**Short-link chain, 1 m length**

**Who needs it and why**
- Boat owners and yards, to moor, tie down and hold loads outdoors and in seawater.
- They shackle it at both ends, or run it over the pocket wheel of a windlass or hand winch.

**Goals**
- Working load 800 kg in a straight pull; breaks at no less than four times that.
- Every length is pulled before sale to at least twice the working load.
- Reaches at least 1 m taut, between the bearing faces of its end eyes, with no spare links.
- Either end takes a shackle pin of up to 10 mm.
- Any joint folds to a right angle, either way.
- No rust stains in salt water, even where links rub; no edges that cut bare hands.

**Must fit**
- A DIN 766 pocket wheel for 8 mm chain, over the whole length, ends included:
  - round section, 8 mm
  - pitch 24 mm; eleven pitches 264 mm, +1.2/−0.6
  - inside width 9.6 mm or more
  - outside width 27.2 mm nominal, 28.8 mm at most
- A carton 220 × 220 × 35 mm inside.

**Volume and cost**
- 50,000 lengths a year.
- Middle-priced: cost matters, but not ahead of strength or rust.

**Maker**
- A chain works with one automatic line, which has 800 hours a year free for this product.
- No hand work on single links.

The designer's answer:

## What the wheel leaves open

The pocket wheel fixes the section (8 mm round) and the pitch (24 mm). I can still choose the metal, how each link is closed, where the closure sits, the width of the eye, the ends and the way the chain is packed.

The main load case is a straight pull of 800 kg, or 7,850 N, which every link carries in full. Two legs of 8 mm share it: 7,850 / (2 × 50.3 mm²) = 78 MPa mean. At four times the load, 31.4 kN, the mean is 312 MPa. The crowns also bend, and I estimate their peak at about four times the mean. That estimate needs a pulled sample.

## How many links, and what ends

The reach is the number of links times 24 mm. Forty-one links give 984 mm, which is short. Forty-two give 1,008 mm, or 1,024 mm over the outsides of the end links.

A larger end link would take a shackle more easily, but it would not sit in the wheel's pockets. The ends must run on the wheel too, so all 42 links are the same piece and the shackle pin has to fit the ordinary eye.

## A metal that can lose its skin

| Option | Verdict |
|---|---|
| Zinc-coated carbon steel | Cheapest, but the links rub through the zinc at the crowns and on the wheel, and rust starts there |
| Stainless 304 | No coat to lose, but it pits and stains sooner in seawater |
| **Stainless 316** | Its oxide film heals after rubbing, and it bends cold and welds well |
| Duplex stainless | Stronger and better against pitting in seawater, but harder to bend this tightly; the next choice if 316 proves too weak or stains |

I take 316. It cannot be quenched hard, so its strength has to come from cold work. The final pull gives the crowns some of that.

## Closing the loop

An unwelded link would be the quickest to make. Its closed leg would then carry the whole load, 9.5 mm off the line of pull. The bending moment is 7,850 × 9.5 = 74,600 N·mm on a section modulus of 50.3 mm³, or about 1,480 MPa. The link would open, so it must be welded.

The year needs 50,000 × 42 = 2.1 million links. In 800 hours that leaves 1.4 s for each.

| Closure | Verdict |
|---|---|
| Arc weld round the joint | 25 mm of circumference in 1.4 s is 18 mm/s, too fast to fuse to the middle of the wire |
| Cast or forged links | A closed link cannot be threaded into the next, so every second one would still need a weld |
| **Resistance butt weld** | Joins the whole section at once, without filler |

The weld goes in the middle of one leg. A crown has the highest stress and is where the neighbours bear. In a taut chain the two neighbours fill 8 mm at each end of the 24 mm eye, which leaves 8 mm free in the middle. The trimmed band is 6 mm long with its shoulders, so it clears each neighbour by 1 mm. It is 8.4 mm across, so its section is larger than the plain leg's.

## The eye: wide for the pin, narrow for the wheel

| Inside width | 10 mm pin | Outside width at the weld |
|---|---|---|
| 9.6 mm, the least allowed | Does not enter | 25.8 mm |
| **11 mm** | 0.8 mm to spare at the weld | 27.2 mm |
| 12 mm | 1.8 mm to spare | 28.2 mm, close to the 28.8 limit |

Eleven millimetres is the widest eye that keeps the nominal 27.2 mm, since 11 + 16 of wire + 0.2 of weld = 27.2. The crowns then have a centre-line radius of 9.5 mm, and the straight legs are 13 mm long.

The wire has 3 mm of play across the eye and can slide 8 mm along it. At a right angle, one link's leg stands across the other's eye, 8 mm of wire in an 11 mm gap, so the joint folds freely.

## Getting an even pitch

I don't expect bending and welding alone to hold eleven pitches within 1.8 mm. I therefore make each link short and stretch it to size.

The link is bent and welded 12 mm wide inside, on a centre-line radius of 10 mm. The finished centre line is 2 × 13 + 2π × 9.5 = 85.7 mm. At the wider radius, the same wire gives an inside length of 23.4 mm. A pull of 20 kN then draws the link narrower and about 0.6 mm longer, out to 24 mm.

The same pull is the proof test, at 2.5 times the working load. It beds the contacts and hardens the crowns, so that smaller loads should no longer lengthen the chain.

## One piece, and what each step asks of it

| Piece | Step | What it asks of the shape |
|---|---|---|
| Link, 42 off, stainless 316 wire | Straighten and cut | 88.7 mm: the centre line plus 3 mm that the weld takes up |
| | Bend cold to an open U | One plane and one radius; soft annealed wire, since the outer skin stretches by 4/10 = 40% |
| | Close and butt weld | A straight leg on both sides of the joint |
| | Trim | A 5 mm land with a low shoulder at each end |
| | Stretch | Legs and crowns free to draw in by 1 mm |
| | Pickle, tumble, passivate | No blind gaps; no coat to allow for |

Pickling removes the weld tint, and tumbling leaves a smooth skin without sharp edges. The only thing bought is the coiled wire.

## Order of assembly

1. Bend and close the first link.
2. Hook the next open U through it, and close the U until its ends meet.
3. Turn the hanging chain a quarter turn, and repeat up to 42 links.
4. Weld and trim each joint.
5. Stretch the chain to pitch and gauge eleven links.
6. Pickle, tumble, passivate, rinse and dry.
7. Coil and pack.

A single sample can also be laid out link by link in the coil. Link 41 then closes through two finished neighbours, and four links at tight corners go in aslant. That is hand work, so it is not the way for the yearly volume.

## Lying in the carton

Taut, the chain would need a carton over a metre long. I coil it flat in just under three turns. Most links lean 30 to 45° from flat, alternately left and right. Link 21, at a tight corner, leans 62° and also dips 13° along its length, which sets the height. The sharpest turn is 87°, between links 40 and 41 near the middle, which the free joint allows. The coil measures 184 × 177 × 28 mm.

One link weighs 50.3 mm² × 85.7 mm × 8.0 g/cm³ = 34.5 g, and the chain 1.45 kg.

## Check against the brief

| Target | Verdict |
|---|---|
| Working load 800 kg | 78 MPa mean in the legs; crown stress to be tested |
| Breaks at four times that | To be tested. The legs need 312 MPa, about half of what I expect of the wire; crown bending uses up part of the rest. My elastic estimate there is 4 × 312 = 1,250 MPa, more than the wire can hold, so the crowns must yield and spread the load. A plastic calculation has to show that they reach 31.4 kN, before samples are pulled; if they don't, the metal must change, since the wheel fixes the wire size |
| Pulled to twice the working load | Met: 20 kN, 2.5 times |
| Reach of 1 m, no spare links | Met: 1,008 mm, and 1,006 mm at the short end of the gauge |
| 10 mm pin | Met: 10.8 mm at the weld, 10.6 mm at the long end of the gauge |
| Folds to a right angle | Met, both ways |
| No rust stains | To be tested in salt water, with links bearing on each other: 316 can pit in such tight gaps, and would then give way to duplex |
| No cutting edges | Met by shape: round wire, sloped weld shoulders, tumbled |
| Section 8 mm | Met; 8.4 mm on the weld band only |
| Eleven pitches | 264 mm by design; to be tested |
| Inside width | Met: 10.6 mm at the worst |
| Outside width | Met: 27.2 mm at the weld, 27.3 mm at the short end of the gauge, under 28.8 |
| Carton | Met: 184 × 177 × 28 mm |
| 800 hours a year | To be tested: 700 hours if the line makes 50 links a minute |
| No hand work on single links | Met by the process: machines bend, close, weld and trim each link |
| Middle price | Not costed; wire, line time and finishing have to be priced before release |

The weakest assumption is that 20 kN gives just 0.6 mm of stretch. If it does not, the mandrel width has to be corrected on the first samples. The other trade-off is the eye: its room for a 10 mm pin uses up the whole nominal outside width.

design.py (build123d, millimetres) builds the pieces and their assembly, and ends with product, the parts list, where each made piece names the folder of its shop programs. Its other words: bodies: what moves as one, the first standing still; joints: a tree, each at 0 in the pose drawn; order: each copy with the way it comes from, and how far; show: about six seconds of the product at work; set: formed after fitting; yearly: how many are made in a year; spec: the ratings, loads, sizes and flows of such a product.

FILE: design.py
"""Short-link chain 8 x 24 in stainless steel 316: one metre of welded links, lying in a flat coil."""

from math import copysign, hypot

from build123d import *


# The link fits a DIN 766 pocket wheel for 8 mm chain: pitch 24, inside 9.6 at least, outside 27.2 (28.8 at most).
WIRE = 8
PITCH = 24  # the inside length
INSIDE_WIDTH = 11
WELD_D = 8.4  # the trimmed butt weld, in the middle of one leg
WELD_LAND, WELD_LENGTH = 5, 6  # the band that the trimmer leaves, and its length with both shoulders
CROWN_R = (INSIDE_WIDTH + WIRE) / 2  # on the wire's centre line
LEG = PITCH - INSIDE_WIDTH  # the straight between the crowns
MANDREL_WIDTH = 12  # a link is bent and welded this wide inside, and so short of its pitch
UPSET = 3  # the wire that the butt weld takes up, to close the cut faces and press out their oxide
WORKING_LOAD = 7850  # newtons, 800 kg
PROOF_LOAD = 20000  # newtons: it draws each link narrower, out to pitch, and hardens its crowns
GAUGE_LINKS, GAUGE_UNDER, GAUGE_OVER = 11, 0.6, 1.2  # the DIN 766 limits on the length of 11 pitches

# How each link lies, from the outer end inward: x, y, heading, dip, roll (a positive roll lifts the weld).
COIL = [
    (-76, 66.5, 34, -1, 30), (-59, 76.5, 26, -2, -31), (-39, 84, 11, 1, -144),
    (-18.5, 86, -4, -1, -32), (2.5, 84, -10, 3, -148), (23.5, 79, -20, -6, -32),
    (45.5, 71.5, -25, 4, -141), (62.5, 58.5, -54, -2, -32), (73.5, 39, -71, 0, -140),
    (77, 17, -93, 0, -34), (75, -6, -100, -1, -143), (68, -27.5, -115, 0, -34),
    (55.5, -46.5, -133, -1, -140), (37, -60, -154, -1, -38), (15.5, -66, -178, 3, -142),
    (-7.5, -65.5, 175, 1, -32), (-30, -59, 158, -3, -138), (-48, -45, 129, 0, -36),
    (-61, -25.5, 116, 3, -144), (-72.5, -7, 124, -5, -34), (-68, 8, 68, 13, -62),
    (-59.5, 29, 71, 1, 39), (-48, 48, 43, -1, -29), (-29, 57, 8, -3, 47),
    (-5.5, 58, 0, 7, -32), (17, 52.5, -23, 0, 39), (35, 39.5, -50, -1, -28),
    (46.5, 20.5, -67, 0, 39), (49, -1, -100, -2, -29), (40, -21.5, -130, 2, -138),
    (22, -34.5, -162, -1, -28), (2, -38.5, -177, 1, 35), (-20.5, -36.5, 163, -6, -30),
    (-33, -22.5, 122, 3, 105), (-38, -3, 63, 23, 32), (-34, 16, 73, 2, -29),
    (-19.5, 30, 20, 0, 45), (-1, 32, -25, -7, 154), (15.5, 19, -53, 0, 50),
    (22.5, 1.5, -92, 5, 155), (7, -7.5, -179, 0, -125), (-8.5, -3, 109, -1, 154),
]
LINKS = len(COIL)

CORNERS = {19: (6, 5, -7), 20: (-7, 10, 4), 33: (-8, 0, 5), 41: (0, 7, -10)}
THREAD_TRAVEL = 45
DRAWN_OUT, AT_A_TIME = 15, 5


def make_link():
    """A closed link, long along x and flat in z, with its weld in the +y leg."""
    with BuildPart() as link:
        # Half a link: two half legs and a crown
        with BuildSketch(Plane.YZ):
            with Locations((CROWN_R, 0), (-CROWN_R, 0)):
                Circle(WIRE / 2)
        extrude(amount=LEG / 2)
        with BuildSketch(Plane.YZ.offset(LEG / 2)):
            with Locations((-CROWN_R, 0)):
                Circle(WIRE / 2)
        revolve(axis=Axis((LEG / 2, 0, 0), (0, 0, 1)), revolution_arc=180)
        mirror(about=Plane.YZ)
        # The trimmed band of the weld
        land, end = WELD_LAND / 2, WELD_LENGTH / 2
        with BuildSketch(Plane.XY.shift_origin((0, CROWN_R, 0))):
            with BuildLine():
                Polyline((-end, 0), (-end, WIRE / 2), (-land, WELD_D / 2), (land, WELD_D / 2), (end, WIRE / 2), (end, 0), close=True)
            make_face()
        revolve(axis=Axis((0, CROWN_R, 0), (1, 0, 0)))
    return link.part


def lying(x, y, heading, dip, roll):
    """The plane of a link that rests on the floor, on a crown or on its weld."""
    plane = Plane(Rot(Z=heading) * Rot(Y=dip) * Rot(X=roll))
    along, across = plane.x_dir.Z, plane.y_dir.Z
    on_crown = WIRE / 2 + LEG / 2 * abs(along) + CROWN_R * hypot(along, across)
    on_weld = WELD_D / 2 * hypot(across, plane.z_dir.Z) + WELD_LAND / 2 * abs(along) - CROWN_R * across
    return Plane((x, y, max(on_crown, on_weld)), plane.x_dir, plane.z_dir)


PLANES = {n: lying(*row) for n, row in enumerate(COIL, 1)}


def joint(n):
    """Link n swivels in link n + 1, midway between the insides of their crowns."""
    # A free link rolls in the next: it swings over 90 degrees each way, twists 30 and slides 8. A ball on one fixed point swings less
    at = (PLANES[n].from_local_coords((PITCH / 2, 0)) + PLANES[n + 1].from_local_coords((-PITCH / 2, 0))) / 2
    along = PLANES[n].x_dir
    return {"name": f"joint {n}", "type": "ball", "on": f"link {n + 1}", "moves": f"link {n}",
            "at": at, "axis": [along.X, along.Y, 0], "slack": True}


def threaded(n):
    """Link n, still an open U, goes squarely through the eye of link n + 1 and is turned into place to be closed."""
    ends, eye = PLANES[n].y_dir, PLANES[n + 1].z_dir
    way = Vector(CORNERS[n]).normalized() if n in CORNERS else eye * copysign(1, eye.dot(ends))
    turn = {"at": PLANES[n].from_local_coords((LEG / 2, 0)), "axis": ends.cross(way).normalized(), "angle": ends.get_angle(way)}
    return {"put": [f"Link-{n}"], "turn": turn, "from": -way, "travel": THREAD_TRAVEL}


def in_line(n):
    """The sideways swing of joint n that brings link n in line with the next."""
    return (COIL[n - 1][2] - COIL[n][2] + 180) % 360 - 180


if __name__ == "__main__":
    link = make_link()
    assembly = Compound(children=[
        *[plane.location * link for plane in PLANES.values()],  # Link
    ])

product = {
    "name": "Short-link stainless steel chain 8 x 24, 1 m",
    "yearly": 50000,
    "pieces": {"Link": {"folder": "link", "material": "stainless steel 316", "finish": "polished stainless steel", "set": True}},
    "bodies": {f"link {n}": [f"Link-{n}"] for n in range(LINKS, 0, -1)},
    "joints": [joint(n) for n in range(LINKS - 1, 0, -1)],
    # The maker starts from one link, hooks each into the last on a free-hanging chain, welds them and coils it afterwards.
    # Here the links go in where they lie, from above or below, and the first open link joins two closed ones
    "order": [
        {"put": [f"Link-{LINKS}", f"Link-{LINKS - 2}"]},
        *[threaded(n) for n in (LINKS - 1, *range(LINKS - 3, 0, -1))],
    ],
    "show": [
        *[{"move": {f"joint {n}.lean": in_line(n) for n in range(first, first + AT_A_TIME)}, "seconds": 1.2}
          for first in range(1, DRAWN_OUT, AT_A_TIME)],
        {"move": {f"joint {n}.lean": 0 for n in range(1, DRAWN_OUT + 1)}, "seconds": 2.4},
    ],
    "spec": {
        "use": "outdoor, salt water",
        "grams": 1450,
        # In use the chain is taut between two shackles, and every link carries this. Here it pulls on one end of the coil
        "loads": [{"on": "Link-1", "newtons": WORKING_LOAD, "way": -PLANES[1].x_dir, "at": PLANES[1].from_local_coords((-PITCH / 2, 0))}],
    },
}
